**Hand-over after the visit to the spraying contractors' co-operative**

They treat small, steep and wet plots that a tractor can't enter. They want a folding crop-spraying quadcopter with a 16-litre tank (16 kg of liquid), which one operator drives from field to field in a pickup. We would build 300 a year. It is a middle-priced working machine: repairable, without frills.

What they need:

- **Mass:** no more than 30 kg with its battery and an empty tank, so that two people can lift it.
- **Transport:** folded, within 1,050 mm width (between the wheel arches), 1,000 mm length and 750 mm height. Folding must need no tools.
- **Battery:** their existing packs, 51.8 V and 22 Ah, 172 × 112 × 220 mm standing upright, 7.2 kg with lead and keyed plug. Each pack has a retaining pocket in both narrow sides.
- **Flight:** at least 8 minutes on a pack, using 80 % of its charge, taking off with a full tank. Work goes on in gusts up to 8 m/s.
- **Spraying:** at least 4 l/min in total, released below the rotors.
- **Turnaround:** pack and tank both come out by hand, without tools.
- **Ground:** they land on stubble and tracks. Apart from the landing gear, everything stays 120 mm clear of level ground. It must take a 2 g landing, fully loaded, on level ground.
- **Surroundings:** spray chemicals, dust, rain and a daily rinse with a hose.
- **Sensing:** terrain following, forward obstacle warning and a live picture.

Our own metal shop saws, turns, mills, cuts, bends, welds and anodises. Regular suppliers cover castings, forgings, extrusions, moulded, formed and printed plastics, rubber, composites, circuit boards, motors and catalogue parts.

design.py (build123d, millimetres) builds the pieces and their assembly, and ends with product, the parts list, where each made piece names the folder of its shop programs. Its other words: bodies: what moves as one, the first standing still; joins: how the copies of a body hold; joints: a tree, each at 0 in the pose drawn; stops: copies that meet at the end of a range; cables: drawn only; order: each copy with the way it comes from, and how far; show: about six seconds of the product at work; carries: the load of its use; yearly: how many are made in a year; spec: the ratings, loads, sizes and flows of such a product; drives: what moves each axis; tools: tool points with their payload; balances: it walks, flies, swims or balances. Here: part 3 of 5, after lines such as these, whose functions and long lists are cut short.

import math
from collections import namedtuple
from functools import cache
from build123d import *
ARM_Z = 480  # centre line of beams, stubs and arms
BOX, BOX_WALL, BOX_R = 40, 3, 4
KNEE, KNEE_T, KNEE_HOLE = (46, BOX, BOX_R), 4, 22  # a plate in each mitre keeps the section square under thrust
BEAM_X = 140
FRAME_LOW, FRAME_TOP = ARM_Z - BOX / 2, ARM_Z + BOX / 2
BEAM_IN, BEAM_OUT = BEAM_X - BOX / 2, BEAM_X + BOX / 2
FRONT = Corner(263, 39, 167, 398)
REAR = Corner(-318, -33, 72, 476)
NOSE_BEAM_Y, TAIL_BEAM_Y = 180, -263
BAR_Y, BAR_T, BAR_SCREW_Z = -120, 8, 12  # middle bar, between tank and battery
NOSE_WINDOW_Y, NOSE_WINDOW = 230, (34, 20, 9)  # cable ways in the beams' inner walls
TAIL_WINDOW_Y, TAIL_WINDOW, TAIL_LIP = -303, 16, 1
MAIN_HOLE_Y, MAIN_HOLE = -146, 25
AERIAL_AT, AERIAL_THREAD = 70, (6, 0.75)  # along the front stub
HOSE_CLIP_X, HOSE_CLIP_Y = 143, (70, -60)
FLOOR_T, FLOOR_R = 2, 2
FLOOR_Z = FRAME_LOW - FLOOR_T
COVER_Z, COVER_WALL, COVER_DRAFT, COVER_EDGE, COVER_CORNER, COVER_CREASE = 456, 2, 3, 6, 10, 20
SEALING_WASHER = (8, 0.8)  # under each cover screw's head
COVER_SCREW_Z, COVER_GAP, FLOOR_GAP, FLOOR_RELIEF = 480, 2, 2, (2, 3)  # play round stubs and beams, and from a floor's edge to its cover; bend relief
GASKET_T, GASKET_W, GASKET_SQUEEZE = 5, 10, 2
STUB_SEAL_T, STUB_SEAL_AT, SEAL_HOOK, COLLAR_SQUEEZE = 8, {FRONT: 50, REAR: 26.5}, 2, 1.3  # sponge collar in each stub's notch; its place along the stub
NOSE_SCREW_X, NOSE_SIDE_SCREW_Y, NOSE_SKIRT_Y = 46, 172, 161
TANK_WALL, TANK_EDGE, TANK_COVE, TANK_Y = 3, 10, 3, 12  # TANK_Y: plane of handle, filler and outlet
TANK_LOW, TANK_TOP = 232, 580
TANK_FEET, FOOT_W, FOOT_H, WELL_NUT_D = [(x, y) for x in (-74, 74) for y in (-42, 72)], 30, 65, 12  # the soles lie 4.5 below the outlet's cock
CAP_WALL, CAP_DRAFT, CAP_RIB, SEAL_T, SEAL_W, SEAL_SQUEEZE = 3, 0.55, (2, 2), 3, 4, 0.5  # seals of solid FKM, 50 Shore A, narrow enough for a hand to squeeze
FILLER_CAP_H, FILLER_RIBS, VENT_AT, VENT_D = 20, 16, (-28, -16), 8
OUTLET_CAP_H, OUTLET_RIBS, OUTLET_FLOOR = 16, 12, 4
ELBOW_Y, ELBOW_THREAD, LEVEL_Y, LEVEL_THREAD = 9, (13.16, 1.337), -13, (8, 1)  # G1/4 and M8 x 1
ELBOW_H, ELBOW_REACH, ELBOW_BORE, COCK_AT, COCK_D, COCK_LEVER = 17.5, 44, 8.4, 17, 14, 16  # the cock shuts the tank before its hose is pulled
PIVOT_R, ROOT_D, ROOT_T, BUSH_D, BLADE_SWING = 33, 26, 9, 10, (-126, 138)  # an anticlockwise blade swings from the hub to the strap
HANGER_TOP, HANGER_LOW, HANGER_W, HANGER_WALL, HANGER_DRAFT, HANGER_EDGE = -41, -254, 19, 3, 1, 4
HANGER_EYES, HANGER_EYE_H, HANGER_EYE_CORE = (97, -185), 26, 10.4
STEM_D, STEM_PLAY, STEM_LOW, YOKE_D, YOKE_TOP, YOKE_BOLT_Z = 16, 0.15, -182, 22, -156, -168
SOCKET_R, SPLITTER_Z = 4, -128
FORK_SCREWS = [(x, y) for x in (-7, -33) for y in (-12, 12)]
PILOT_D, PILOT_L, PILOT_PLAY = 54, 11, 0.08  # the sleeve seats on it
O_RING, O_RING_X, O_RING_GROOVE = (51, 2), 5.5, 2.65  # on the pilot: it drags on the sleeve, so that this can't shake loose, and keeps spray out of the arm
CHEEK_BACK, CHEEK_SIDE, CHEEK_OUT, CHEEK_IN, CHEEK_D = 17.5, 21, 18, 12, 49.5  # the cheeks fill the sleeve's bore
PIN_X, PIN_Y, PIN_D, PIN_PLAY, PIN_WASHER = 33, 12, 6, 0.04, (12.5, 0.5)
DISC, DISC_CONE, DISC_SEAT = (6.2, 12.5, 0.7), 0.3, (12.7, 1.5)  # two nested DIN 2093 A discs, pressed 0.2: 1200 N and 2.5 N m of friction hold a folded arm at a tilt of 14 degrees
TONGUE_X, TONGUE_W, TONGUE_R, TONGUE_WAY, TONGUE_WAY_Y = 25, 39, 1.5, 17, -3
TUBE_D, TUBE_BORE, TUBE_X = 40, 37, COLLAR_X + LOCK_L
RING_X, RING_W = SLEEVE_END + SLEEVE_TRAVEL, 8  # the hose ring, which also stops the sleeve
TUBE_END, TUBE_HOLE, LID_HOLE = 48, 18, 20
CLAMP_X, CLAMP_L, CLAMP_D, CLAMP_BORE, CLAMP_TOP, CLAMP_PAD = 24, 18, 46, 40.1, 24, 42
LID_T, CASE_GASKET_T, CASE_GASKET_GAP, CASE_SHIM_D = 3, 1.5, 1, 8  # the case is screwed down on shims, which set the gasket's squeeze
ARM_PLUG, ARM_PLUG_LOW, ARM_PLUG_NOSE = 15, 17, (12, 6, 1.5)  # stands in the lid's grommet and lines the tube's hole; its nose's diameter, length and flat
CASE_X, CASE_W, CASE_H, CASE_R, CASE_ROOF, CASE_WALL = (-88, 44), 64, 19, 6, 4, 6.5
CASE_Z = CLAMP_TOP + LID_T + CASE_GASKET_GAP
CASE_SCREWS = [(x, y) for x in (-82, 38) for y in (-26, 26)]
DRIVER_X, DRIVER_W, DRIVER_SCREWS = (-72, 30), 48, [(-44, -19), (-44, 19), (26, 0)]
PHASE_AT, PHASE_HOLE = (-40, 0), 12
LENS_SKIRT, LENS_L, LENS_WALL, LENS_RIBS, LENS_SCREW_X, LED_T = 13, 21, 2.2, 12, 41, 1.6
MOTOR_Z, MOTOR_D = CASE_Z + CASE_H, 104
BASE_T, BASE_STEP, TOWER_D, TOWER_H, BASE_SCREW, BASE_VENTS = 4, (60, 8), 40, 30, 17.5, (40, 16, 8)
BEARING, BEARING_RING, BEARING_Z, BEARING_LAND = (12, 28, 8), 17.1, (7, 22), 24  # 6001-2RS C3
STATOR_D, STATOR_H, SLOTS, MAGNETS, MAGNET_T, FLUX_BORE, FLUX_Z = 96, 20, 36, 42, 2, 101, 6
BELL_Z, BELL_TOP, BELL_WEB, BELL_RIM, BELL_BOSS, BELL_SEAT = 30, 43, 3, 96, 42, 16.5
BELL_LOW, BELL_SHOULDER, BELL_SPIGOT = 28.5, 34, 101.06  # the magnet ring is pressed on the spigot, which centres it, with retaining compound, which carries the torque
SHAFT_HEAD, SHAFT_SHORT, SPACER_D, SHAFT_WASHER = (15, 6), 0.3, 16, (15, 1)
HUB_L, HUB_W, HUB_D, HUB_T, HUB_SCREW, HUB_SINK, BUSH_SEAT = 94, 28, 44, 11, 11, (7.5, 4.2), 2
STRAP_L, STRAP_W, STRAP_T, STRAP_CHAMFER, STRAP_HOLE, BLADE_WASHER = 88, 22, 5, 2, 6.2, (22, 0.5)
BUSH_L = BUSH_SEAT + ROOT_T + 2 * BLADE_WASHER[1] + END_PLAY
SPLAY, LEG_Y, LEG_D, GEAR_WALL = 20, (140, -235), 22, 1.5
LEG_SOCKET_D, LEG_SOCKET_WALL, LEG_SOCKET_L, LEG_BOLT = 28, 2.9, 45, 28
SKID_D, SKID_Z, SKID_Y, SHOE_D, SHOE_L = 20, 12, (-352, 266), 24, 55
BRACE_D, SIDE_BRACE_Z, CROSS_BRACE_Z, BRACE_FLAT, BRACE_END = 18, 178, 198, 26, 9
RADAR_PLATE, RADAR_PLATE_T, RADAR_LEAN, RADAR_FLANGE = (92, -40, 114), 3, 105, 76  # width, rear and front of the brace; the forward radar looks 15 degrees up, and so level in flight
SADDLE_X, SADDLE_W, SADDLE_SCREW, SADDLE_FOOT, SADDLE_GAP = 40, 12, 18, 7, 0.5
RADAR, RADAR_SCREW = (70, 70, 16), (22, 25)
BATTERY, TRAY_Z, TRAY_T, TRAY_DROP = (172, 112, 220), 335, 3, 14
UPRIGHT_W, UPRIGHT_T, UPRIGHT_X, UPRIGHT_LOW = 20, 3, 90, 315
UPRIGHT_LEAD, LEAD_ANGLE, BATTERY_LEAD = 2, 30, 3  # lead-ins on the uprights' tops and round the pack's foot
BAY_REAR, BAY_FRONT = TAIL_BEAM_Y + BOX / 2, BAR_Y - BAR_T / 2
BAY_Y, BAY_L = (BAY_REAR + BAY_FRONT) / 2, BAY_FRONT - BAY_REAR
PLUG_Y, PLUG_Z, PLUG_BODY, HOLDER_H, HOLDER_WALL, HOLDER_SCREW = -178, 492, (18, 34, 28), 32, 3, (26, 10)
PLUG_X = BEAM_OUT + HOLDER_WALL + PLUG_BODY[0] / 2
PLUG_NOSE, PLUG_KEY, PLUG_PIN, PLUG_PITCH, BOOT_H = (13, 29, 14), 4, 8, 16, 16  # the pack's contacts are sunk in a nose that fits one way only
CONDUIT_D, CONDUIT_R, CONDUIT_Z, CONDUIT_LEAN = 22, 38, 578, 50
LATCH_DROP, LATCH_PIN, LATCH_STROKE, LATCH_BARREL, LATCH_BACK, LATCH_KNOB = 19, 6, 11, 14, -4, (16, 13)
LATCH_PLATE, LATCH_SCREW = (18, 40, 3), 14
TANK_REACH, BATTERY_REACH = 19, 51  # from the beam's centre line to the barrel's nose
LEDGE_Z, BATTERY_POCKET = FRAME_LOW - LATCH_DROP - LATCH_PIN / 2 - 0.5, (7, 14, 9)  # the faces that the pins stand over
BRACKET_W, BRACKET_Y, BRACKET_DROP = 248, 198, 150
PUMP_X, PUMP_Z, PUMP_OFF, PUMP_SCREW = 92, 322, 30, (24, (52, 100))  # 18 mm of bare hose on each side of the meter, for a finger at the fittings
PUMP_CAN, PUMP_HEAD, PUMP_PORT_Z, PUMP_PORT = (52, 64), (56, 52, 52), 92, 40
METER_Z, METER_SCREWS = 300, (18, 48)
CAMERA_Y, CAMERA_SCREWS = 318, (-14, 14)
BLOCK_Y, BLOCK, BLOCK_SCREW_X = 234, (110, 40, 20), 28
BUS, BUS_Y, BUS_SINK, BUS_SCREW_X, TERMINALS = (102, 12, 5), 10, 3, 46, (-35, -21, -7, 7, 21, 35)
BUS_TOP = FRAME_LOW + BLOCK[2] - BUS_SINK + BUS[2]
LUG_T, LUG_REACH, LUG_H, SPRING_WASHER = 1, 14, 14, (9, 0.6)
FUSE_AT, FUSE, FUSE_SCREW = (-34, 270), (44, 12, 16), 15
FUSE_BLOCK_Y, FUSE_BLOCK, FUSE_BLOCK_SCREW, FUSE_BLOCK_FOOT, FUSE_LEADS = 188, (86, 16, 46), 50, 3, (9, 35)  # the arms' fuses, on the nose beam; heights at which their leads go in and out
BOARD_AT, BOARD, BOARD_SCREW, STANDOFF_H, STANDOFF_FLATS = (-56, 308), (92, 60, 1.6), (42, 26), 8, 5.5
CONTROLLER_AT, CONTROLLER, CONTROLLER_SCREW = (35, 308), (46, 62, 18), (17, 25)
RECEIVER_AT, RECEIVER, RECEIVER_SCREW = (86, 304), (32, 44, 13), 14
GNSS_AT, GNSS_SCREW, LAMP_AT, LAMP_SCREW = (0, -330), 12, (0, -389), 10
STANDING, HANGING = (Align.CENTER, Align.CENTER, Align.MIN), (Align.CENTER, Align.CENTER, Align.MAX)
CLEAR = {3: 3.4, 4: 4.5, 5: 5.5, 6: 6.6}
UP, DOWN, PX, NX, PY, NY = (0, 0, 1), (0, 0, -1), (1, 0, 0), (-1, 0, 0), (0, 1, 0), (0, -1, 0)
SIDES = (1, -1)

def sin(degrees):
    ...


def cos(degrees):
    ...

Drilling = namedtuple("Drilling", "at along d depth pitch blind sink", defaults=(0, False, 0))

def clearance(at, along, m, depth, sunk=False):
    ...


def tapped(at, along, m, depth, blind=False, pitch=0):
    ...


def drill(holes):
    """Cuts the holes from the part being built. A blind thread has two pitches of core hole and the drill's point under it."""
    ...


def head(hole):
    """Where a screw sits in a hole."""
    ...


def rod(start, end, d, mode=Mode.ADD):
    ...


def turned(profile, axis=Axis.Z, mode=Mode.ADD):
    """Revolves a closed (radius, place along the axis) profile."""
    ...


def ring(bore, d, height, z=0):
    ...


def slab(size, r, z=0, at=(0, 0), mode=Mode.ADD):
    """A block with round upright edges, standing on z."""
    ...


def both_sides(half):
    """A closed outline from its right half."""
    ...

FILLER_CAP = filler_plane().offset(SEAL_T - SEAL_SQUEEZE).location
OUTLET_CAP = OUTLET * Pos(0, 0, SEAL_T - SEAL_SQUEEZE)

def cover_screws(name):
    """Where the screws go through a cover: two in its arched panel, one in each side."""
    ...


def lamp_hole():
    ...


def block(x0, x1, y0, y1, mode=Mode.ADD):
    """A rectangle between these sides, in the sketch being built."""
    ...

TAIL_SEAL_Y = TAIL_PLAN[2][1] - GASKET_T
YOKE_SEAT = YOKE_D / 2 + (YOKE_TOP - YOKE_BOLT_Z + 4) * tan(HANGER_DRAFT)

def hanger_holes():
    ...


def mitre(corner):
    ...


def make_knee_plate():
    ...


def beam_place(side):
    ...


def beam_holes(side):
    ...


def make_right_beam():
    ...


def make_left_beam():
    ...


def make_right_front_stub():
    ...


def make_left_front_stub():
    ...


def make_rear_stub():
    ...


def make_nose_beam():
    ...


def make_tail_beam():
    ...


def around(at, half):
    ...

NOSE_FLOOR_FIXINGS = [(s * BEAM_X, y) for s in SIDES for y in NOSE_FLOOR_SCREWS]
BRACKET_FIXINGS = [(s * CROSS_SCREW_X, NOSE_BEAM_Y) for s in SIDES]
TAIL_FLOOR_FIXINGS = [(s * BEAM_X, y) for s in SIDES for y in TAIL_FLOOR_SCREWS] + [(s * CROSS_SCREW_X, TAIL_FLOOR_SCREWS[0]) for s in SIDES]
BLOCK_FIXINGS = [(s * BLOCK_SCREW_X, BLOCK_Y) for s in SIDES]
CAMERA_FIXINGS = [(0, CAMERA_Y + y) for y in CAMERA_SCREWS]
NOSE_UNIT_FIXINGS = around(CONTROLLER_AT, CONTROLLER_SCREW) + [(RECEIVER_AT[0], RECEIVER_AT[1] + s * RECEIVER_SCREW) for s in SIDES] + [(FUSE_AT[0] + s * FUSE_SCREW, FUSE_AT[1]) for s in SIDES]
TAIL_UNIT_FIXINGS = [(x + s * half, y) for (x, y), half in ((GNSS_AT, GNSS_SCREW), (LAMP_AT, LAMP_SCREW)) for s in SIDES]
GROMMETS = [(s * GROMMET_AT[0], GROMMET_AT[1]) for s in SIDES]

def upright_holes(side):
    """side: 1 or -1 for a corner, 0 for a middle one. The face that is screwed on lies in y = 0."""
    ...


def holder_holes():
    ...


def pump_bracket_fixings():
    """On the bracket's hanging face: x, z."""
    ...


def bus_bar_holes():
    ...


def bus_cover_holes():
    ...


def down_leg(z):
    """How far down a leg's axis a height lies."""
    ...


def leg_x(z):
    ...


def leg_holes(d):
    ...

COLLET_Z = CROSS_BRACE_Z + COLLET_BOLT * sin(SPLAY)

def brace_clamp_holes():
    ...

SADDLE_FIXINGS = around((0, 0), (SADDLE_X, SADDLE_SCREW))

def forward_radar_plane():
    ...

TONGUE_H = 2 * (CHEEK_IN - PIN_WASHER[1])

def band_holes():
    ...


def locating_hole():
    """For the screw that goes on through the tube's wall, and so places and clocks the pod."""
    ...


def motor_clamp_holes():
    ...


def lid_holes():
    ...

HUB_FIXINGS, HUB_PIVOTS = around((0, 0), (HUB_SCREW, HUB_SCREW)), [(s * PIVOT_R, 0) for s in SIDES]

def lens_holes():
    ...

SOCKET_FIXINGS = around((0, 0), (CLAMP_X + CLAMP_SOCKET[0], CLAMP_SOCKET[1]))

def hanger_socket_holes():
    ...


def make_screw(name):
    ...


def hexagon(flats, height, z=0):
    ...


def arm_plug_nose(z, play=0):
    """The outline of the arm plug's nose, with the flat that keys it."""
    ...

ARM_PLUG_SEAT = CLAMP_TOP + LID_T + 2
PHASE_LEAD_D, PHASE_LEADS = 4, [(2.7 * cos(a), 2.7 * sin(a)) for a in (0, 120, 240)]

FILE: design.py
@cache
def make_winding():
    """A coil round each tooth, and the ring of leads that links them."""
    z = BASE_STEP[1]
    with BuildPart() as coil:
        with BuildSketch(Plane.YZ.offset(34.5)):
            with Locations((0, z + STATOR_H / 2)):
                Rectangle(5.8, STATOR_H + 5)
                Rectangle(3, STATOR_H, mode=Mode.SUBTRACT)
        extrude(amount=11.5)
    with BuildPart() as part:
        add(ring(68, 73, 1.5, z - 3))
        with PolarLocations(0, SLOTS):
            add(coil.part)
    return part.part


@cache
def make_magnet_ring():
    with BuildPart() as part:
        add(ring(FLUX_BORE, MOTOR_D, BELL_SHOULDER - FLUX_Z, FLUX_Z))
        with BuildSketch(Plane.XY.offset(BASE_STEP[1])):
            with PolarLocations(FLUX_BORE / 2 - MAGNET_T / 2 + 0.1, MAGNETS):
                Rectangle(MAGNET_T + 0.2, 6)
        extrude(amount=STATOR_H)
    return part.part


@cache
def make_speed_controller():
    """Hangs under z = 0 by its heat spreader: transistors, board, capacitors, sockets for the motor's three pins above and for the arm's plug below."""
    length, mid = DRIVER_X[1] - DRIVER_X[0], sum(DRIVER_X) / 2
    with BuildPart() as part:
        slab((length, DRIVER_W, 2), 4, -2, (mid, 0))
        with Locations((mid - 2, 0, -2)):
            with GridLocations(14, 20, 6, 2):
                Box(10, 9, 2.4, align=HANGING)
        slab((length - 10, 30, 1.6), 2, -6, (mid - 4, 0))
        for y in (-9, 0, 9):
            rod((-70, y, -9.8), (-48, y, -9.8), 8)
        with Locations((-24, 0, -6)):
            Box(10, 10, 1.4, align=HANGING)
        drill([clearance((x, y, -2), UP, 3, 2) for x, y in DRIVER_SCREWS] + [Drilling((*PHASE_AT, 0), DOWN, PHASE_HOLE + 2, 2)])
        rod((*PHASE_AT, -4.4), (*PHASE_AT, -0.4), PHASE_HOLE - 1.4)
        for x, y in PHASE_LEADS:
            rod((PHASE_AT[0] + x, PHASE_AT[1] + y, -4.4), (PHASE_AT[0] + x, PHASE_AT[1] + y, 0), PHASE_LEAD_D, Mode.SUBTRACT)
        mouth = ARM_PLUG_SEAT + 1.2 + CASE_ROOF - MOTOR_Z
        rod((0, 0, -6), (0, 0, mouth), ARM_PLUG + 1)
        extrude(arm_plug_nose(mouth, 0.1), amount=ARM_PLUG_NOSE[1], mode=Mode.SUBTRACT)
    return part.part


@cache
def make_arm_lamp():
    with BuildPart() as part:
        Cylinder(TUBE_D / 2 - 0.2, LED_T, align=STANDING)
        with PolarLocations(9, 6):
            Box(5, 5, LED_T + 1.6, align=STANDING)
    return part.part


RING_DROP = 29


@cache
def make_hose_ring():
    with BuildPart() as part:
        with BuildSketch(Plane.YZ):
            Circle(TUBE_D / 2 + 3.5)
            with Locations((0, -RING_DROP + 3)):
                SlotOverall(19, 13, rotation=90)
            Circle(TUBE_D / 2, mode=Mode.SUBTRACT)
            with Locations((0, -RING_DROP)):
                Circle(4.2, mode=Mode.SUBTRACT)
        extrude(amount=RING_W)
    return part.part


CLIP_REACH, CLIP_DROP = 12, 5.5


@cache
def make_hose_clip():
    """P-clip, hanging under z = 0 with its loop on +X."""
    with BuildPart() as part:
        with BuildSketch(Plane.XZ):
            with Locations((-5, 0)):
                Rectangle(CLIP_REACH + 5, 2.4, align=(Align.MIN, Align.MAX))
            with Locations((CLIP_REACH, -CLIP_DROP)):
                Circle(CLIP_DROP - 0.1)
                Circle(4.1, mode=Mode.SUBTRACT)
        extrude(amount=5, both=True)
        Hole(CLEAR[3] / 2)
    return part.part


@cache
def make_splitter():
    """Push-in Y, lying against y = 0: in at the top, out twice below."""
    with BuildPart() as part:
        rod((0, 7, 24), (0, 7, 5), 14)
        with BuildSketch(Plane.XZ):
            SlotOverall(26, 13)
        extrude(amount=-14)
        for s in SIDES:
            rod((s * 7.5, 7, -3), (s * 7.5, 7, -22), 13.8)
        for s in SIDES:
            rod((s * 7.5, 7, -5), (s * 7.5, 7, -22), 8.1, Mode.SUBTRACT)
            rod((s * 7.5, 7, -6), (s * 2, 7, 9), 4, Mode.SUBTRACT)
        rod((0, 7, 24), (0, 7, 7), 8.1, Mode.SUBTRACT)
        rod((0, 0, 0), (0, 14, 0), 3.1, Mode.SUBTRACT)
    return part.part


@cache
def make_nozzle_union():
    with BuildPart() as part:
        hexagon(14, 7, -7)
        turned([(0, -22), (5.5, -22), (5.5, -7), (6, -7), (6, 20), (0, 20)])
        turned([(0, -22), (2.5, -22), (2.5, 4), (4.05, 4), (4.05, 20), (0, 20)], mode=Mode.SUBTRACT)
    return part.part


@cache
def make_nozzle_body():
    """With the anti-drip valve under its side cap."""
    with BuildPart() as part:
        turned([(0, -22), (8, -22), (10, -26), (10, -54), (12, -56), (12, -64), (0, -64)])
        rod((-12, 0, -40), (20, 0, -40), 19)
        rod((17, 0, -40), (31, 0, -40), 25)
        chamfer(part.edges().group_by(Axis.X)[-1], 2)
        rod((0, 0, -22), (0, 0, -64), 5, Mode.SUBTRACT)
    return part.part


@cache
def make_nozzle_cap():
    with BuildPart() as part:
        turned([(0, -64), (14.5, -64), (14.5, -75), (10, -82), (6, -82), (5, -90), (0, -90)])
        with Locations((0, 0, -66)):
            Box(38, 3, 13, align=HANGING)
        turned([(0, -64), (2.5, -64), (2.5, -86), (0.5, -88), (0.5, -90), (0, -90)], mode=Mode.SUBTRACT)
    return part.part


@cache
def make_pump():
    """Stands on z = 0 with its feet toward -Y: motor can below, valve head above, a port on each side."""
    (can_d, can_h), (wide, deep, high) = PUMP_CAN, PUMP_HEAD
    with BuildPart() as part:
        Cylinder(can_d / 2, can_h, align=STANDING)
        fillet(part.edges().group_by(Axis.Z)[0], 6)
        slab((wide, deep, high), 9, can_h)
        turned([(0, can_h + high), (20, can_h + high), (16, can_h + high + 6), (0, can_h + high + 6)])
        rod((-PUMP_PORT, 0, PUMP_PORT_Z), (PUMP_PORT, 0, PUMP_PORT_Z), 18)
        for z in PUMP_SCREW[1]:
            with Locations((0, -PUMP_OFF, z)):
                Box(2 * PUMP_SCREW[0] + 10, 12, 10, align=(Align.CENTER, Align.MIN, Align.CENTER))
        for x, z in around((0, PUMP_PORT_Z - 2), (15, 17)):
            rod((x, deep / 2 - 1, z), (x, deep / 2 + 2, z), 6)
        turned([(0, 4), (3.05, 4), (3.05, 10), (13, 10), (13, 52), (3.05, 52), (3.05, can_h + 2), (14, can_h + 2), (14, can_h + 16), (0, can_h + 16)], mode=Mode.SUBTRACT)
        rod((-PUMP_PORT, 0, PUMP_PORT_Z), (PUMP_PORT, 0, PUMP_PORT_Z), 7, Mode.SUBTRACT)
        rod((0, 0, 0), (0, 0, 4), 2, Mode.SUBTRACT)  # breather
        drill([Drilling((s * PUMP_PORT, 0, PUMP_PORT_Z), (-s, 0, 0), 10, 8) for s in SIDES] + [tapped((s * PUMP_SCREW[0], -PUMP_OFF, z), PY, 4, 7.5, True) for s in SIDES for z in PUMP_SCREW[1]])
    return part.part


@cache
def make_pump_rotor():
    """Shaft, magnet and the eccentric that works the diaphragm."""
    with BuildPart() as part:
        turned([(0, 4.2), (3, 4.2), (3, 10.2), (12.5, 10.2), (12.5, 51.8), (3, 51.8), (3, PUMP_CAN[1] + 5), (0, PUMP_CAN[1] + 5)])
        with Locations((1.5, 0, PUMP_CAN[1] + 4)):
            Cylinder(9.5, 7, align=STANDING)
    return part.part


TEE_REACH = 20


@cache
def make_pump_tee():
    """Its thread points to -Z; the hoses go in along Y."""
    with BuildPart() as part:
        hexagon(14, 5)
        rod((0, 0, -7), (0, 0, 14), 10)
        rod((0, -TEE_REACH, 16), (0, TEE_REACH, 16), 15)
        rod((0, -TEE_REACH, 16), (0, TEE_REACH, 16), 8.1, Mode.SUBTRACT)
        rod((0, 0, -7), (0, 0, 16), 6, Mode.SUBTRACT)
    return part.part


@cache
def make_pump_inlet():
    """Its thread points to -Z."""
    with BuildPart() as part:
        hexagon(16, 14)
        rod((0, 0, -7), (0, 0, 0), 10)
        rod((0, 0, 2), (0, 0, 14), 10.1, Mode.SUBTRACT)
        rod((0, 0, -7), (0, 0, 2), 6, Mode.SUBTRACT)
    return part.part


METER_TEE = PUMP_Z + PUMP_PORT_Z - METER_Z


@cache
def make_flow_meter():
    """Turbine meter: in from below, out through a tee to both pumps."""
    with BuildPart() as part:
        slab((30, 30, 44), 6, 12)
        rod((0, 0, 34), (0, 22, 34), 28)
        rod((0, 0, -8), (0, 0, METER_TEE), 17)
        rod((-20, 0, METER_TEE), (20, 0, METER_TEE), 19)
        for z in METER_SCREWS:
            rod((0, -PUMP_OFF, z), (0, -10, z), 10)
        rod((0, 0, -8), (0, 0, METER_TEE), 9, Mode.SUBTRACT)
        rod((0, 0, -8), (0, 0, 10), 12.1, Mode.SUBTRACT)
        rod((-20, 0, METER_TEE), (20, 0, METER_TEE), 10.1, Mode.SUBTRACT)
        drill([tapped((0, -PUMP_OFF, z), PY, 3, 7.5, True) for z in METER_SCREWS])
    return part.part


@cache
def make_outlet_elbow():
    """Swivel elbow with the cock's housing in its leg; its thread points to -Z, the hose goes in from -Y."""
    with BuildPart() as part:
        hexagon(16, 5.5)
        rod((0, 0, -10), (0, 0, 0), ELBOW_THREAD[0])
        rod((0, 0, 5.5), (0, 0, ELBOW_H), 18)
        rod((0, 11, ELBOW_H), (0, -ELBOW_REACH, ELBOW_H), 21)
        rod((-12, -COCK_AT, ELBOW_H), (12, -COCK_AT, ELBOW_H), 19)
        rod((0, 0, -10), (0, 0, ELBOW_H), ELBOW_BORE, Mode.SUBTRACT)
        rod((0, 5, ELBOW_H), (0, -ELBOW_REACH, ELBOW_H), ELBOW_BORE + 0.2, Mode.SUBTRACT)
        rod((0, 16 - ELBOW_REACH, ELBOW_H), (0, -ELBOW_REACH, ELBOW_H), 12.2, Mode.SUBTRACT)
        rod((-9, -COCK_AT, ELBOW_H), (9, -COCK_AT, ELBOW_H), COCK_D + 0.04, Mode.SUBTRACT)
        rod((0, -COCK_AT, ELBOW_H), (12, -COCK_AT, ELBOW_H), 6.04, Mode.SUBTRACT)
    return part.part


@cache
def make_outlet_cock():
    """The plug turns about X; its lever lies along the hose when it is open."""
    with BuildPart() as part:
        rod((-8.98, 0, 0), (8.98, 0, 0), COCK_D)
        rod((0, 0, 0), (13, 0, 0), 6)
        with BuildSketch(Plane.YZ.offset(12.5)):
            Circle(6)
            with Locations((-COCK_LEVER / 2, 0)):
                SlotOverall(COCK_LEVER, 6)
        extrude(amount=10)
        rod((0, -COCK_D, 0), (0, COCK_D, 0), ELBOW_BORE, Mode.SUBTRACT)
    return part.part


@cache
def make_strainer():
    """Screws on the elbow from inside the tank."""
    with BuildPart() as part:
        turned([(ELBOW_THREAD[0] / 2, 0), (10, 0), (10, 40), (0, 40), (0, 38.5), (8.5, 38.5), (8.5, 7), (ELBOW_THREAD[0] / 2, 7)])
        with BuildSketch(Plane.XY.offset(9)):
            with PolarLocations(9, 12):
                Rectangle(4, 1.5)
        extrude(amount=27, mode=Mode.SUBTRACT)
    return part.part


@cache
def make_level_switch():
    with BuildPart() as part:
        hexagon(12, 6)
        turned([(0, 0), (4, 0), (4, -12), (3, -12), (3, -42), (0, -42)])
    return part.part


@cache
def make_level_nut():
    with BuildPart() as part:
        hexagon(12, 7)
        Hole(LEVEL_THREAD[0] / 2)
    return part.part


@cache
def make_vent_valve():
    """With the pull tab that lies on the cap."""
    with BuildPart() as part:
        turned([(0, CAP_WALL + 2), (4.5, CAP_WALL + 2), (6, CAP_WALL), (VENT_D / 2, CAP_WALL), (VENT_D / 2, 0), (VENT_D / 2 + 0.6, 0), (2.5, -6), (0, -6)])
        with BuildSketch(Plane.XY.offset(CAP_WALL)):
            Rectangle(3, 36, align=(Align.CENTER, Align.MIN))
            with Locations((0, 36)):
                Circle(4.5)
        extrude(amount=1.2)
        Hole(1.5)
    return part.part


@cache
def make_well_nut():
    """As drawn up: its sleeve bulges behind the tank's wall."""
    r = WELL_NUT_D / 2
    with BuildPart() as part:
        turned([(3, -1), (r + 2, -1), (r + 2, 0), (r, 0), (r, TANK_WALL), (r + 0.8, TANK_WALL), (r, TANK_WALL + 4), (r - 0.5, 18), (0, 18), (0, 15), (3, 15)])
    return part.part


@cache
def make_tank_foot():
    """Hollow from below. Its top bears on the tank, round the well nut's flange."""
    with BuildPart() as part:
        slab((FOOT_W, FOOT_W, FOOT_H), 4, -FOOT_H)
        chamfer(part.edges().group_by(Axis.Z)[0], 1)
        slab((FOOT_W - 5, FOOT_W - 5, FOOT_H - 8), 2, -FOOT_H, mode=Mode.SUBTRACT)
        rod((0, 0, 0), (0, 0, -1), WELL_NUT_D + 4.4, Mode.SUBTRACT)
        rod((0, 0, -1), (0, 0, 11), 6)
    return part.part


@cache
def make_skid_shoe():
    with BuildPart() as part:
        turned([(0, 3), (SHOE_D / 2 - 3, 3), (SHOE_D / 2, 0), (SHOE_D / 2, -SHOE_L), (0.485 * SKID_D, -SHOE_L), (0.485 * SKID_D, 0), (0, 0)])
    return part.part


CONDUIT_START = (PLUG_X - CONDUIT_R - CONDUIT_R * sin(CONDUIT_LEAN), 0, CONDUIT_Z + CONDUIT_R * cos(CONDUIT_LEAN))
LEAD_WAY = Vector(cos(CONDUIT_LEAN), 0, sin(CONDUIT_LEAN))
BATTERY_TOP, BARE_LEAD = TRAY_Z + BATTERY[2], 38


@cache
def make_battery():
    wide, deep, high = BATTERY
    with BuildPart() as part:
        slab((wide - 4, deep - 4, high - 8), 8, TRAY_Z)
        slab((wide, deep, 22), 8, TRAY_Z)
        chamfer(part.faces().sort_by(Axis.Z)[0].edges(), BATTERY_LEAD)
        slab((wide, deep, 36), 8, BATTERY_TOP - 44)
        for x in (-1, 1):
            slab((30, deep - 20, 9), 5, BATTERY_TOP - 9, (x * (wide / 2 - 19), 0))
        with Locations([(0, s * deep / 2, TRAY_Z + 100) for s in SIDES]):
            Box(wide - 50, 6, 130, mode=Mode.SUBTRACT)
        slab((wide - 84, deep - 30, 2), 6, BATTERY_TOP - 9.5, mode=Mode.SUBTRACT)
        with BuildSketch(Plane.XY.offset(BATTERY_TOP - 26)):  # the seam of the case's lid
            Rectangle(wide + 2, deep + 2)
            RectangleRounded(wide - 2, deep - 2, 7, mode=Mode.SUBTRACT)
        extrude(amount=1, mode=Mode.SUBTRACT)
        with Locations([(s * (wide / 2 - 2), 0, LEDGE_Z) for s in SIDES]):
            Box(2 * BATTERY_POCKET[0], *BATTERY_POCKET[1:], align=STANDING, mode=Mode.SUBTRACT)
    return part.part


@cache
def make_battery_strap():
    with BuildPart() as part:
        with BuildSketch(Plane.XZ.offset(20)):
            with BuildLine():
                ThreePointArc((-72, BATTERY_TOP), (0, BATTERY_TOP + 40), (72, BATTERY_TOP))
                ThreePointArc((-68, BATTERY_TOP), (0, BATTERY_TOP + 37), (68, BATTERY_TOP))
                Line((-72, BATTERY_TOP), (-68, BATTERY_TOP))
                Line((72, BATTERY_TOP), (68, BATTERY_TOP))
            make_face()
        extrude(amount=-25)
    return part.part


@cache
def make_battery_lead():
    with BuildPart() as part:
        with BuildSketch(Plane(CONDUIT_START, x_dir=PY, z_dir=-LEAD_WAY)):
            SlotOverall(16, 8)
        extrude(amount=BARE_LEAD)
    return part.part


@cache
def make_battery_gland():
    """The ribbed sleeve in which the leads leave the pack."""
    start = Vector(CONDUIT_START) - LEAD_WAY * BARE_LEAD
    with BuildPart() as part:
        rod(start, start - LEAD_WAY * 40, 16.5)
        for k in range(7):
            rod(start - LEAD_WAY * (4 * k + 1), start - LEAD_WAY * (4 * k + 3.4), 19)
        split(bisect_by=Plane.XY.offset(BATTERY_TOP))
    return part.part


@cache
def make_battery_conduit():
    with BuildPart() as part:
        with BuildLine(Plane.XZ) as path:
            Line((PLUG_X, PLUG_Z + 34), (PLUG_X, CONDUIT_Z))
            CenterArc((PLUG_X - CONDUIT_R, CONDUIT_Z), CONDUIT_R, 0, 90 + CONDUIT_LEAN)
        way = Wire(path.edges())
        with BuildSketch(Plane((PLUG_X, 0, PLUG_Z + 34))):
            Circle(CONDUIT_D / 2 - 1.5)
        sweep(path=way)
        with Locations([Plane(way @ f, z_dir=way % f) for f in ((k + 0.7) / 28 for k in range(28))]):
            Cylinder(CONDUIT_D / 2, 2.4)
        with BuildSketch(Plane((PLUG_X, 0, PLUG_Z + 16))):
            SlotOverall(PLUG_BODY[1], PLUG_BODY[0] + 2, rotation=90)
        with BuildSketch(Plane((PLUG_X, 0, PLUG_Z + 35))):
            SlotOverall(CONDUIT_D + 2, CONDUIT_D, rotation=90)
        loft()
    return part.part


def plug_nose(play=0):
    """Square at one end and cut back at the other."""
    x, y = PLUG_NOSE[0] / 2 + play, PLUG_NOSE[1] / 2 + play
    with BuildSketch() as outline:
        Polygon(*both_sides([(x, -y), (x, y - PLUG_KEY), (x - PLUG_KEY, y)]), align=None)
    return outline.sketch


@cache
def make_battery_plug():
    """The live half, with its contacts sunk in the nose."""
    with BuildPart() as part:
        slab((*PLUG_BODY[:2], 16), 4)
        extrude(plug_nose(), amount=-PLUG_NOSE[2])
        for s in SIDES:
            rod((0, s * PLUG_PITCH / 2, 0), (0, s * PLUG_PITCH / 2, -PLUG_NOSE[2]), PLUG_PIN + 0.05, Mode.SUBTRACT)
            with Locations((s * PLUG_BODY[0] / 2, 0, 8)):
                Box(2, PLUG_BODY[1] - 12, 6, mode=Mode.SUBTRACT)
    return part.part

@cache
def make_main_socket():
    """The craft's half, dead when it is open; its pins stand inside the shroud."""
    deep = PLUG_NOSE[2] + 0.5
    with BuildPart() as part:
        slab(PLUG_BODY, 4, -PLUG_BODY[2])
        extrude(plug_nose(0.15), amount=-deep, mode=Mode.SUBTRACT)
        for s in SIDES:
            rod((0, s * PLUG_PITCH / 2, -deep), (0, s * PLUG_PITCH / 2, -1.5), PLUG_PIN)
    return part.part


@cache
def make_socket_boot():
    """Plugs the holder's floor, whose underside lies in z = 0, and grips both main leads."""
    deep, wide, high = PLUG_BODY
    with BuildPart() as part:
        for z, less in ((0, 0), (-BOOT_H, 5)):
            with BuildSketch(Plane.XY.offset(z)):
                RectangleRounded(deep - less, wide - less, 5)
        loft()
        slab((deep - 5.6, wide - 5.6, HOLDER_H - high), 4.2)
        with Locations([(0, s * PLUG_PITCH / 2) for s in SIDES]):
            Hole(PLUG_PIN / 2)
    return part.part


def latch_holes():
    return [clearance((0, s * LATCH_SCREW, -LATCH_PLATE[2]), UP, 4, LATCH_PLATE[2]) for s in SIDES]


def on_pin(x):
    return (x, 0, -LATCH_DROP)


def latch_body(reach):
    """Hangs under z = 0 with its barrel along X, which points inboard. Its spring is left out"""
    long, wide, t = LATCH_PLATE
    with BuildPart() as part:
        with BuildSketch():
            block(-long / 2, BOX / 2 - BOX_R, -wide / 2, wide / 2)
            fillet(vertices(), 4)
        extrude(amount=-t)
        with BuildSketch(Plane.XZ):
            Polygon((LATCH_BACK, -LATCH_DROP), (reach - 1, -LATCH_DROP), (BOX / 2 - BOX_R, -t), (LATCH_BACK, -t), align=None)
        extrude(amount=4, both=True)
        rod(on_pin(LATCH_BACK), on_pin(reach), LATCH_BARREL)
        rod(on_pin(LATCH_BACK), on_pin(reach), LATCH_PIN + 0.1, Mode.SUBTRACT)
        rod(on_pin(0), on_pin(LATCH_STROKE + 2), LATCH_PIN + 3.2, Mode.SUBTRACT)
        drill(latch_holes())
    return part.part


def latch_pin(reach):
    """Pin, collar and knob; pulled and given a quarter turn, it stays back."""
    (knob, long), r, tip = LATCH_KNOB, LATCH_PIN / 2, reach + LATCH_STROKE
    with BuildPart() as part:
        turned([(0, LATCH_BACK - long), (knob / 2 - 1.5, LATCH_BACK - long), (knob / 2, LATCH_BACK - long + 1.5), (knob / 2, LATCH_BACK - long + 5), (r + 2, LATCH_BACK - 4), (r + 2, LATCH_BACK), (r, LATCH_BACK),
                (r, LATCH_STROKE), (r + 1.5, LATCH_STROKE), (r + 1.5, LATCH_STROKE + 2), (r, LATCH_STROKE + 2), (r, tip - 1), (r - 0.6, tip), (0, tip)], Axis.X)
    return part.part


@cache
def make_tank_latch():
    return latch_body(TANK_REACH)


@cache
def make_tank_latch_pin():
    return latch_pin(TANK_REACH)


@cache
def make_battery_latch():
    return latch_body(BATTERY_REACH)


@cache
def make_battery_latch_pin():
    return latch_pin(BATTERY_REACH)


@cache
def make_lug(bore):
    """Ring lug with its barrel bent upright on +Y."""
    with BuildPart() as part:
        with BuildSketch():
            with Locations((0, LUG_REACH / 2)):
                SlotCenterToCenter(LUG_REACH, 10, rotation=90)
            Circle(2.65, mode=Mode.SUBTRACT)
        extrude(amount=LUG_T)
        with Locations((0, LUG_REACH, 0)):
            add(ring(bore, bore + 2.5, LUG_H))
    return part.part


def boxed_unit(size, screws, r=4):
    """A cased module standing on z = 0, with tapped holes in its underside."""
    with BuildPart() as part:
        slab(size, r)
        chamfer(part.edges().group_by(Axis.Z)[-1], 1.5)
        drill([tapped((x, y, 0), UP, 3, 7, True) for x, y in screws])
    return part.part


UNIT_SCREWS = {"Flight controller": around((0, 0), CONTROLLER_SCREW), "Receiver": [(0, s * RECEIVER_SCREW) for s in SIDES], "Radar": around((0, 0), RADAR_SCREW),
               "Satellite receiver": [(s * GNSS_SCREW, 0) for s in SIDES], "Status lamp": [(s * LAMP_SCREW, 0) for s in SIDES], "Fuse holder": [(s * FUSE_SCREW, 0) for s in SIDES]}


@cache
def make_flight_controller():
    return boxed_unit(CONTROLLER, UNIT_SCREWS["Flight controller"])


@cache
def make_receiver():
    return boxed_unit(RECEIVER, UNIT_SCREWS["Receiver"])


@cache
def make_fuse_holder():
    return boxed_unit(FUSE, UNIT_SCREWS["Fuse holder"], 3)


def fuse_block_holes():
    return [clearance((s * FUSE_BLOCK_SCREW, 0, FUSE_BLOCK_FOOT), DOWN, 3, FUSE_BLOCK_FOOT) for s in SIDES]


@cache
def make_fuse_block():
    """Four upright fuses in a case that stands on z = 0, with a foot at each end."""
    with BuildPart() as part:
        slab(FUSE_BLOCK, 3)
        slab((2 * FUSE_BLOCK_SCREW + 10, 10, FUSE_BLOCK_FOOT), 3)
        drill(fuse_block_holes())
    return part.part


@cache
def make_radar():
    return boxed_unit(RADAR, UNIT_SCREWS["Radar"], 8)


@cache
def make_radar_face():
    with BuildPart() as part:
        slab((RADAR[0] - 8, RADAR[1] - 8, 1), 5, RADAR[2])
    return part.part


@cache
def make_satellite_receiver():
    with BuildPart() as part:
        turned([(0, 0), (17, 0), (17, 10), (5, 12), (5, 48), (31, 48), (31, 58), (24, 64), (0, 64)])
        drill([tapped((x, y, 0), UP, 3, 7, True) for x, y in UNIT_SCREWS["Satellite receiver"]])
    return part.part


@cache
def make_status_lamp():
    with BuildPart() as part:
        add(boxed_unit((30, 14, 30), UNIT_SCREWS["Status lamp"], 3))
        rod((0, 0, COVER_SCREW_Z - FRAME_LOW), (0, -12, COVER_SCREW_Z - FRAME_LOW), 8)
    return part.part


CAMERA_DROP, CAMERA_LEAN, CAMERA_BODY, CAMERA_EYES = 42, 15, (108, 38, 34), (-36, 0, 36)


def camera_plane():
    """The camera's face; z is its line of sight."""
    return Plane((0, 20, -CAMERA_DROP), x_dir=NX, z_dir=(0, cos(CAMERA_LEAN), -sin(CAMERA_LEAN)))


@cache
def make_camera():
    with BuildPart() as part:
        with BuildSketch(camera_plane()):
            RectangleRounded(*CAMERA_BODY[:2], 14)
        extrude(amount=-CAMERA_BODY[2])
        fillet(part.faces().sort_by(Axis.Y)[-1].edges(), 4)
        slab((20, 40, 10), 4, -10)
        slab((20, 18, 20), 4, -26)
        drill([tapped((0, y, 0), DOWN, 4, 7.2, True) for y in CAMERA_SCREWS])
    return part.part


@cache
def make_camera_glass():
    with BuildPart() as part:
        turned([(0, 0), (9, 0), (8, 1.5), (4, 2.6), (0, 3)])
    return part.part


@cache
def make_aerial():
    with BuildPart() as part:
        turned([(0, 5), (3, 5), (3, 0), (5, 0), (5, -18), (4.2, -22), (4.2, -96), (2.5, -99), (0, -99)])
    return part.part


# ================================================================ Where each copy stands

Arm = namedtuple("Arm", "name corner side spin fold rotor")  # spin and fold: 1 is anticlockwise from above; rotor: the hub's angle to the arm
ARMS = [Arm("front right", FRONT, 1, 1, -1, 0), Arm("front left", FRONT, -1, -1, 1, 90), Arm("rear left", REAR, -1, 1, -1, 0), Arm("rear right", REAR, 1, -1, 1, 90)]
ROOT = [Location((a.side * BEAM_X, a.corner.y, ARM_Z), a.corner.sweep if a.side > 0 else 180 - a.corner.sweep) for a in ARMS]
END = [root * Pos(a.corner.stub, 0, 0) for a, root in zip(ARMS, ROOT)]
HINGE = [end * Rot(0 if a.fold > 0 else 180, 0, 0) for a, end in zip(ARMS, END)]
POD = [end * Pos(a.corner.arm, 0, 0) for a, end in zip(ARMS, END)]
MOTOR = [pod * Pos(0, 0, MOTOR_Z) for pod in POD]
BELL = [motor * Rot(0, 0, a.rotor) for a, motor in zip(ARMS, MOTOR)]
HUB = [bell * Pos(0, 0, BELL_TOP) for bell in BELL]
PIVOTS = [Rot(0, 0, angle) * Pos(PIVOT_R, 0, HUB_T) for angle in (0, 180)]
BLADE_Z, STRAP_Z = BLADE_WASHER[1] + ROOT_T / 2, BUSH_L - BUSH_SEAT
CLAMPS = [Pos(CLAMP_X, 0, 0), Rot(0, 0, 180) * Pos(CLAMP_X, 0, 0)]
LENS = Pos(TUBE_END, 0, 0) * Rot(0, 90, 0)
NOZZLES = [Location((x, 0, HANGER_LOW), 0 if x > 0 else 180) for x in HANGER_EYES]
SPLITTER = Pos(0, STEM_D / 2, SPLITTER_Z)
GEAR = [Location((s * BEAM_X, 0, FRAME_LOW), 0 if s > 0 else 180) * Rot(0, -SPLAY, 0) for s in SIDES]
LEGS = [Pos(0, y, 0) * gear for gear in GEAR for y in LEG_Y]
COLLETS = [leg * Pos(0, 0, -down_leg(COLLET_Z)) for leg in LEGS]
SKIDS = [Pos(s * leg_x(SKID_Z), SKID_Y[0], SKID_Z) * Rot(-90, 0, 0) for s in SIDES]
RADAR_MOUNT = Pos(0, LEG_Y[0], CROSS_BRACE_Z - BRACE_D / 2 - RADAR_PLATE_T)
RADARS = [RADAR_MOUNT * Rot(0, 180, 0), RADAR_MOUNT * forward_radar_plane()]
KNEES = [root * Rot(0, 0, a.side * math.copysign(mitre(a.corner), a.corner.sweep)) for a, root in zip(ARMS, ROOT)]
SADDLES = [Pos(s * SADDLE_X, LEG_Y[0], CROSS_BRACE_Z) * Plane.YZ.location for s in SIDES]
WALLS = [Pos(0, BAY_REAR, 0), Location((0, BAY_FRONT, 0), 180)]
UPRIGHTS = {side: [wall * Pos(side * UPRIGHT_X, 0, 0) for wall in WALLS] for side in (1, -1, 0)}
HOLDER = Pos(BEAM_OUT, PLUG_Y, PLUG_Z - HOLDER_H)
PUMPS = [Pos(s * PUMP_X, BRACKET_Y + PUMP_OFF, PUMP_Z) for s in SIDES]
METER = Pos(0, BRACKET_Y + PUMP_OFF, METER_Z)
CAMERA = Pos(0, CAMERA_Y, FLOOR_Z)
BARS = [Location((0, BLOCK_Y + s * BUS_Y, BUS_TOP - BUS[2]), 0 if s > 0 else 180) for s in SIDES]  # minus in front, plus behind
TERMINAL = {(s, x): Location((x, BLOCK_Y + s * BUS_Y, BUS_TOP), 0 if s > 0 else 180) for s in SIDES for x in TERMINALS}
BOARD_TERMINAL, MAIN_TERMINAL = TERMINALS[2:4]
ELBOW = OUTLET_CAP * Pos(0, -ELBOW_Y, OUTLET_FLOOR)
LEVEL = OUTLET_CAP * Pos(0, -LEVEL_Y, OUTLET_FLOOR)
CLIPS = [Location((s * HOSE_CLIP_X, y, FRAME_LOW), 0 if s > 0 else 180) for s in SIDES for y in HOSE_CLIP_Y]
FLIP = Rot(180, 0, 0)
TANK_LATCHES = [Location((s * BEAM_X, TANK_Y, FRAME_LOW), 180 if s > 0 else 0) for s in SIDES]
BATTERY_LATCH = Pos(-BEAM_X, BAY_Y, FRAME_LOW)
COCK = ELBOW * Pos(0, -COCK_AT, ELBOW_H)
BUS_COVER_AT = Pos(0, BLOCK_Y, FRAME_LOW + BLOCK[2])
FUSE_BLOCK_AT = Pos(0, FUSE_BLOCK_Y, FRAME_TOP)
FLOOR_SEALS = [Pos(0, 0, FRAME_LOW), Pos(0, 0, FRAME_LOW + GASKET_T) * Rot(0, 180, 0)]


def each(frames, *places):
    return [frame * place for frame in frames for place in places]


def heads(holes, lift=0):
    return [head(h) * Pos(0, 0, lift) for h in holes]


def from_below(points, z):
    return [Pos(x, y, z) * FLIP for x, y in points]


def on_beams(y):
    """A seal on the outside of each beam, from y forward."""
    return [Plane((s * BEAM_X, y + GASKET_T * (s > 0), ARM_Z), x_dir=(s, 0, 0), z_dir=(0, -s, 0)).location for s in SIDES]


PLACES = {
    "Right beam": [beam_place(1)], "Left beam": [beam_place(-1)], "Nose beam": [Pos(0, NOSE_BEAM_Y, ARM_Z)], "Tail beam": [Pos(0, TAIL_BEAM_Y, ARM_Z)],
    "Right front stub": ROOT[:1], "Left front stub": ROOT[1:2], "Rear stub": [ROOT[2] * FLIP, ROOT[3]], "Knee plate": each(KNEES, Plane.YZ.offset(-KNEE_T / 2).location),
    "Knee grommet": each(KNEES, Plane.YZ.offset(KNEE_T / 2).location), "Tail grommet": [Plane((-BEAM_IN, TAIL_WINDOW_Y, ARM_Z), z_dir=PX).location],
    "Window grommet": [Plane((s * BEAM_IN, NOSE_WINDOW_Y, ARM_Z), x_dir=PY, z_dir=(-s, 0, 0)).location for s in SIDES], "Leg socket": LEGS,
    "Middle bar": [Pos(0, BAR_Y, ARM_Z)], "Bar screw": [beam_place(s) * place for s in SIDES for place in heads(beam_holes(s)[:2])],
    "Bar sleeve": [beam_place(s) * place for s in SIDES for place in heads(beam_holes(s)[:2], BOX_WALL - BOX)],
    "Right upright": UPRIGHTS[1], "Left upright": UPRIGHTS[-1], "Middle upright": UPRIGHTS[0], "Battery tray": [Pos(0, BAY_Y, TRAY_Z - TRAY_T)],
    "Upright screw": [place for side, frames in UPRIGHTS.items() for place in each(frames, *heads(upright_holes(side)[0]))],
    "Tray screw": [place for side, frames in UPRIGHTS.items() for place in each(frames, *heads(upright_holes(side)[1]))],
    "Nose floor": [Pos(0, 0, FLOOR_Z)], "Tail floor": [Pos(0, 0, FLOOR_Z)], "Floor screw": from_below(NOSE_FLOOR_FIXINGS + TAIL_FLOOR_FIXINGS, FLOOR_Z),
    "Nose gasket": [Pos(0, 0, FRAME_TOP)], "Tail gasket": [Pos(0, 0, FRAME_TOP)], "Nose cover": [Pos()], "Tail cover": [Pos()],
    "Nose rim seal": FLOOR_SEALS, "Nose side seal": FLOOR_SEALS, "Tail rim seal": FLOOR_SEALS, "Tail side seal": FLOOR_SEALS, "Nose beam seal": on_beams(NOSE_SKIRT_Y), "Tail beam seal": on_beams(TAIL_SEAL_Y),
    "Stub seal": [root * Plane.YZ.offset(STUB_SEAL_AT[a.corner]).location for a, root in zip(ARMS, ROOT)], "Lamp window": [head(lamp_hole()) * Pos(0, 0, -COVER_WALL - FLOOR_T) * FLIP],
    "Rivet nut": heads(cover_screws("nose")[:2] + cover_screws("tail"), -COVER_WALL) + [beam_place(s) * head(hole) for s in SIDES for hole in beam_holes(s) if hole.sink],
    "Cover screw": heads(cover_screws("nose")[:2] + cover_screws("tail"), SEALING_WASHER[1]), "Side screw": heads(cover_screws("nose")[2:], SEALING_WASHER[1]),
    "Sealing washer": heads(cover_screws("nose") + cover_screws("tail")),
    "Cover washer": heads(cover_screws("nose")[2:], -COVER_WALL - 2),
    "Plug holder": [HOLDER], "Holder screw": each([HOLDER], *heads(holder_holes())), "Main socket": [Pos(PLUG_X, PLUG_Y, PLUG_Z)], "Main grommet": [Pos(BEAM_X, MAIN_HOLE_Y, FRAME_LOW) * FLIP],
    "Battery": [Pos(0, BAY_Y, 0)], "Battery strap": [Pos(0, BAY_Y - 11, 0)], "Battery lead": [Pos(0, PLUG_Y, 0)], "Battery gland": [Pos(0, PLUG_Y, 0)], "Battery conduit": [Pos(0, PLUG_Y, 0)], "Battery plug": [Pos(PLUG_X, PLUG_Y, PLUG_Z)],
    "Socket boot": [Pos(PLUG_X, PLUG_Y, PLUG_Z - HOLDER_H)], "Tank latch": TANK_LATCHES, "Tank latch pin": each(TANK_LATCHES, Pos(on_pin(0))), "Battery latch": [BATTERY_LATCH], "Battery latch pin": [BATTERY_LATCH * Pos(on_pin(0))],
    "Latch screw": each([*TANK_LATCHES, BATTERY_LATCH], *heads(latch_holes())),
    "Terminal block": [Pos(0, BLOCK_Y, FRAME_LOW)], "Block screw": from_below(BLOCK_FIXINGS, FLOOR_Z), "Bus bar": BARS, "Bus screw": each(BARS, *heads(bus_bar_holes()[:2])),
    "Main lug": [place for (s, x), place in TERMINAL.items() if x == MAIN_TERMINAL], "Lug": [place for (s, x), place in TERMINAL.items() if x not in (MAIN_TERMINAL, BOARD_TERMINAL)],
    "Board lug": [place for (s, x), place in TERMINAL.items() if x == BOARD_TERMINAL], "Bus cover": [BUS_COVER_AT], "Bus cover screw": each([BUS_COVER_AT], *heads(bus_cover_holes())), "Fuse holder": [Pos(*FUSE_AT, FRAME_LOW)],
    "Fuse block": [FUSE_BLOCK_AT], "Fuse block screw": each([FUSE_BLOCK_AT], *heads(fuse_block_holes())),
    "Spring washer": each(TERMINAL.values(), Pos(0, 0, LUG_T)), "Terminal screw": each(TERMINAL.values(), Pos(0, 0, LUG_T + SPRING_WASHER[1])),
    "Power board": [Pos(*BOARD_AT, FRAME_LOW + STANDOFF_H)], "Standoff": [Pos(x, y, FRAME_LOW) for x, y in around(BOARD_AT, BOARD_SCREW)],
    "Standoff screw": from_below(around(BOARD_AT, BOARD_SCREW), FLOOR_Z), "Board screw": [Pos(x, y, FRAME_LOW + STANDOFF_H + BOARD[2]) for x, y in around(BOARD_AT, BOARD_SCREW)],
    "Flight controller": [Pos(*CONTROLLER_AT, FRAME_LOW)], "Receiver": [Pos(*RECEIVER_AT, FRAME_LOW)], "Satellite receiver": [Pos(*GNSS_AT, FRAME_LOW)], "Status lamp": [Pos(*LAMP_AT, FRAME_LOW)],
    "Unit screw": from_below(NOSE_UNIT_FIXINGS + TAIL_UNIT_FIXINGS, FLOOR_Z), "Floor grommet": from_below(GROMMETS, FLOOR_Z),
    "Aerial": each(ROOT[:2], Pos(AERIAL_AT, 0, -BOX / 2)),
    "Camera": [CAMERA], "Camera glass": [CAMERA * camera_plane().location * Pos(x, 0, 0) for x in CAMERA_EYES], "Camera screw": [Pos(x, y, FRAME_LOW) for x, y in CAMERA_FIXINGS],
    "Pump bracket": [Pos(0, 0, FLOOR_Z - FLOOR_T)], "Bracket screw": from_below(BRACKET_FIXINGS, FLOOR_Z - FLOOR_T), "Pump": PUMPS, "Pump rotor": PUMPS, "Flow meter": [METER],
    "Pump screw": [Pos(x, BRACKET_Y - FLOOR_T, z) * Rot(90, 0, 0) for x, z in pump_bracket_fixings()[0]], "Meter screw": [Pos(x, BRACKET_Y - FLOOR_T, z) * Rot(90, 0, 0) for x, z in pump_bracket_fixings()[1]],
    "Pump inlet": [pump * Pos(-s * PUMP_PORT, 0, PUMP_PORT_Z) * Rot(0, -s * 90, 0) for s, pump in zip(SIDES, PUMPS)],
    "Pump tee": [pump * Pos(s * PUMP_PORT, 0, PUMP_PORT_Z) * Rot(0, s * 90, 0) for s, pump in zip(SIDES, PUMPS)], "Hose clip": CLIPS, "Clip screw": each(CLIPS, Pos(0, 0, -2.4) * FLIP),
    "Leg": LEGS, "Leg bolt": each(LEGS, *heads(leg_holes(LEG_SOCKET_D))), "Leg nut": each(LEGS, Pos(-LEG_SOCKET_D / 2, 0, -LEG_BOLT) * Rot(0, -90, 0)),
    "Skid": SKIDS, "Skid shoe": each(SKIDS, FLIP, Pos(0, 0, SKID_Y[1] - SKID_Y[0])),
    "Side brace": [Plane((s * leg_x(SIDE_BRACE_Z), LEG_Y[1], SIDE_BRACE_Z), x_dir=(s * sin(SPLAY), 0, -cos(SPLAY)), z_dir=PY).location for s in SIDES],
    "Brace clamp": COLLETS, "Cross brace": [Pos(0, y, CROSS_BRACE_Z) for y in LEG_Y], "Brace bolt": each(COLLETS, *heads(brace_clamp_holes())),
    "Brace nut": each(COLLETS, *[place * FLIP for place in heads(brace_clamp_holes(), -brace_clamp_holes()[0].depth)]),
    "Radar plate": [RADAR_MOUNT], "Radar saddle": SADDLES, "Saddle screw": each([RADAR_MOUNT], *from_below(SADDLE_FIXINGS, 0)), "Levelling screw": each([RADAR_MOUNT], *from_below([(SADDLE_X, 0)], 0)),
    "Radar": RADARS, "Radar face": RADARS,
    "Radar screw": each(RADARS, *from_below(UNIT_SCREWS["Radar"], -RADAR_PLATE_T)),
    "Tank": [Pos()], "Well nut": [Pos(x, y, TANK_LOW) for x, y in TANK_FEET], "Tank foot": [Pos(x, y, TANK_LOW) for x, y in TANK_FEET],
    "Filler cap": [FILLER_CAP], "Filler seal": [FILLER_CAP * Pos(0, 0, -SEAL_T)], "Vent valve": [FILLER_CAP * Pos(*VENT_AT, 0)],
    "Outlet cap": [OUTLET_CAP], "Outlet seal": [OUTLET_CAP * Pos(0, 0, -SEAL_T)], "Outlet elbow": [ELBOW], "Outlet cock": [COCK], "Strainer": [ELBOW * Pos(0, 0, -OUTLET_FLOOR) * FLIP], "Level switch": [LEVEL],
    "Level nut": [LEVEL * Pos(0, 0, -OUTLET_FLOOR) * FLIP],
    "Fork": HINGE[:2], "Rear fork": HINGE[2:], "Fork screw": each(END, *[Pos(x, y, s * BOX / 2) * Rot(0 if s > 0 else 180, 0, 0) for x, y in FORK_SCREWS for s in SIDES]),
    "Tongue": HINGE, "Hinge pin": each(HINGE, Pos(PIN_X, PIN_Y, 0)), "Hinge washer": each(HINGE, *[Pos(PIN_X, PIN_Y, z) for z in (CHEEK_IN - PIN_WASHER[1], -CHEEK_IN)]),
    "Pin screw": each(HINGE, Pos(PIN_X, PIN_Y, CHEEK_OUT), Pos(PIN_X, PIN_Y, -CHEEK_OUT) * FLIP),
    "Disc spring": each(HINGE, *[Pos(PIN_X, PIN_Y, TONGUE_H / 2 - DISC_SEAT[1] + k * DISC[2]) for k in range(2)]), "Sleeve ring": each(HINGE, Plane.YZ.offset(O_RING_X + O_RING_GROOVE / 2).location),
    "Fork guard": each(HINGE, Plane.YZ.offset(PILOT_L).location), "Tongue guard": each(HINGE, Plane((TONGUE_X, TONGUE_WAY_Y, 0), z_dir=NX).location),
    "Front tube": END[:2], "Rear tube": END[2:], "Tube band": END, "Band screw": each(END, *heads(band_holes())), "Lock sleeve": END, "Hose ring": each(END, Pos(RING_X, 0, 0)),
    "Motor clamp": each(POD, *CLAMPS), "Pinch screw": each(each(POD, *CLAMPS), *heads(motor_clamp_holes()[:1])), "Locating screw": each(each(POD, *CLAMPS), head(locating_hole())), "Arm plug": POD,
    "Case lid": each(POD, Pos(0, 0, CLAMP_TOP)), "Lid screw": each(each(POD, Pos(0, 0, CLAMP_TOP)), *heads(lid_holes())), "Case gasket": each(POD, Pos(0, 0, CASE_Z - (CASE_GASKET_T + CASE_GASKET_GAP) / 2)),
    "Case shim": each(POD, *[Pos(x, y, CLAMP_TOP + LID_T) for x, y in CASE_SCREWS]),
    "Lid grommet": each(POD, Pos(0, 0, CLAMP_TOP + LID_T)), "Phase seal": each(MOTOR, Pos(*PHASE_AT, 0)), "Controller case": each(POD, Pos(0, 0, CASE_Z)), "Case screw": each(POD, *from_below(CASE_SCREWS, CLAMP_TOP)),
    "Speed controller": each(MOTOR, Pos(0, 0, -CASE_ROOF)), "Controller screw": each(MOTOR, *from_below(DRIVER_SCREWS, -CASE_ROOF - 2)),
    "Motor base": MOTOR, "Motor screw": each(MOTOR, *from_below(around((0, 0), (BASE_SCREW, BASE_SCREW)), -CASE_ROOF)), "Stator": MOTOR, "Winding": MOTOR,
    "Bearing outer": each(MOTOR, *[Pos(0, 0, z) for z in BEARING_Z]), "Bearing inner": each(MOTOR, *[Pos(0, 0, z) for z in BEARING_Z]), "Bearing spacer": MOTOR,
    "Motor bell": BELL, "Magnet ring": BELL, "Motor shaft": BELL, "Shaft washer": each(BELL, Pos(0, 0, BEARING_Z[0] - SHAFT_WASHER[1])), "Shaft screw": each(BELL, Pos(0, 0, BEARING_Z[0] - SHAFT_WASHER[1]) * FLIP),
    "Blade hub": HUB, "Hub screw": each(HUB, *[Pos(x, y, HUB_T - HUB_SINK[1]) for x, y in HUB_FIXINGS]),
    "Blade bush": each(each(HUB, *PIVOTS), Pos(0, 0, -BUSH_SEAT)), "Blade washer": each(each(HUB, *PIVOTS), Pos(), Pos(0, 0, STRAP_Z - BLADE_WASHER[1])),
    "CCW blade": each(each(HUB[0::2], *PIVOTS), Pos(0, 0, BLADE_Z)), "CW blade": each(each(HUB[1::2], *PIVOTS), Pos(0, 0, BLADE_Z)),
    "Blade strap": each(HUB, Pos(0, 0, HUB_T + STRAP_Z)), "Blade bolt": each(each(HUB, *PIVOTS), Pos(0, 0, STRAP_Z + STRAP_T)),
    "Arm lamp": each(POD, LENS), "Lamp lens": each(POD, LENS), "Lens screw": each(each(POD, LENS), *heads(lens_holes())),
    "Hanger socket": POD, "Socket screw": each(POD, *from_below(SOCKET_FIXINGS, HANGER_TOP)), "Hanger stem": POD, "Stem screw": each(POD, *heads(hanger_socket_holes()[:1])),
    "Hanger": POD, "Hanger bolt": each(POD, *heads(hanger_holes()[:1])), "Hanger nut": each(POD, Pos(0, -YOKE_SEAT, YOKE_BOLT_Z) * Rot(90, 0, 0)),
    "Splitter": each(POD, SPLITTER), "Splitter screw": each(POD, SPLITTER * Pos(0, 14, 0) * Rot(-90, 0, 0)),
    "Nozzle union": each(POD, *NOZZLES), "Nozzle body": each(POD, *NOZZLES), "Nozzle cap": each(POD, *NOZZLES),
}

SCREWS = {
    "Bar screw": "ISO4762 M4x50", "Upright screw": "ISO10642 M3x8", "Tray screw": "ISO4762 M3x6", "Floor screw": "ISO7380 M3x6", "Cover screw": "ISO7380 M4x12", "Side screw": "ISO7380 M4x16", "Holder screw": "ISO4762 M3x6",
    "Block screw": "ISO7380 M4x12", "Bus screw": "ISO4762 M4x16", "Terminal screw": "ISO4762 M5x8", "Standoff screw": "ISO7380 M3x6", "Board screw": "ISO7380 M3x5", "Unit screw": "ISO7380 M3x8",
    "Camera screw": "ISO7380 M4x8", "Bracket screw": "ISO4762 M3x8", "Pump screw": "ISO4762 M4x8", "Meter screw": "ISO4762 M3x8", "Clip screw": "ISO7380 M3x6", "Leg bolt": "ISO7380 M4x35",
    "Brace bolt": "ISO4762 M5x20", "Saddle screw": "ISO4762 M4x10", "Levelling screw": "TAPPING 2.9x9.5", "Radar screw": "ISO4762 M3x8", "Fork screw": "ISO4762 M4x10", "Pin screw": "ISO7380 M4x8", "Band screw": "ISO10642 M3x8",
    "Pinch screw": "ISO4762 M4x20", "Lid screw": "ISO10642 M4x10", "Case screw": "ISO4762 M4x12", "Controller screw": "ISO4762 M3x5", "Motor screw": "ISO10642 M4x12", "Shaft screw": "ISO7380 M5x10",
    "Hub screw": "ISO4762 M4x16", "Blade bolt": "ISO4762 M6x25", "Lens screw": "TAPPING 2.9x6.5", "Socket screw": "ISO4762 M3x10", "Stem screw": "ISO4762 M4x25", "Hanger bolt": "ISO7380 M4x30", "Splitter screw": "TAPPING 2.9x19",
    "Latch screw": "ISO4762 M4x6", "Bus cover screw": "ISO4762 M3x20", "Fuse block screw": "ISO7380 M3x6", "Locating screw": "ISO7380 M4x6",
}


def placed(name, piece=None):
    """Every copy of a piece; a screw is drawn from its size."""
    return [place * (piece or make_screw(SCREWS[name])) for place in PLACES[name]]


if __name__ == "__main__":
    assembly = Compound(children=[
        *placed("Right beam", make_right_beam()),  # Right beam
        *placed("Left beam", make_left_beam()),  # Left beam
        *placed("Nose beam", make_nose_beam()),  # Nose beam
        *placed("Tail beam", make_tail_beam()),  # Tail beam
        *placed("Right front stub", make_right_front_stub()),  # Right front stub
        *placed("Left front stub", make_left_front_stub()),  # Left front stub
        *placed("Rear stub", make_rear_stub()),  # Rear stub
        *placed("Knee plate", make_knee_plate()),  # Knee plate
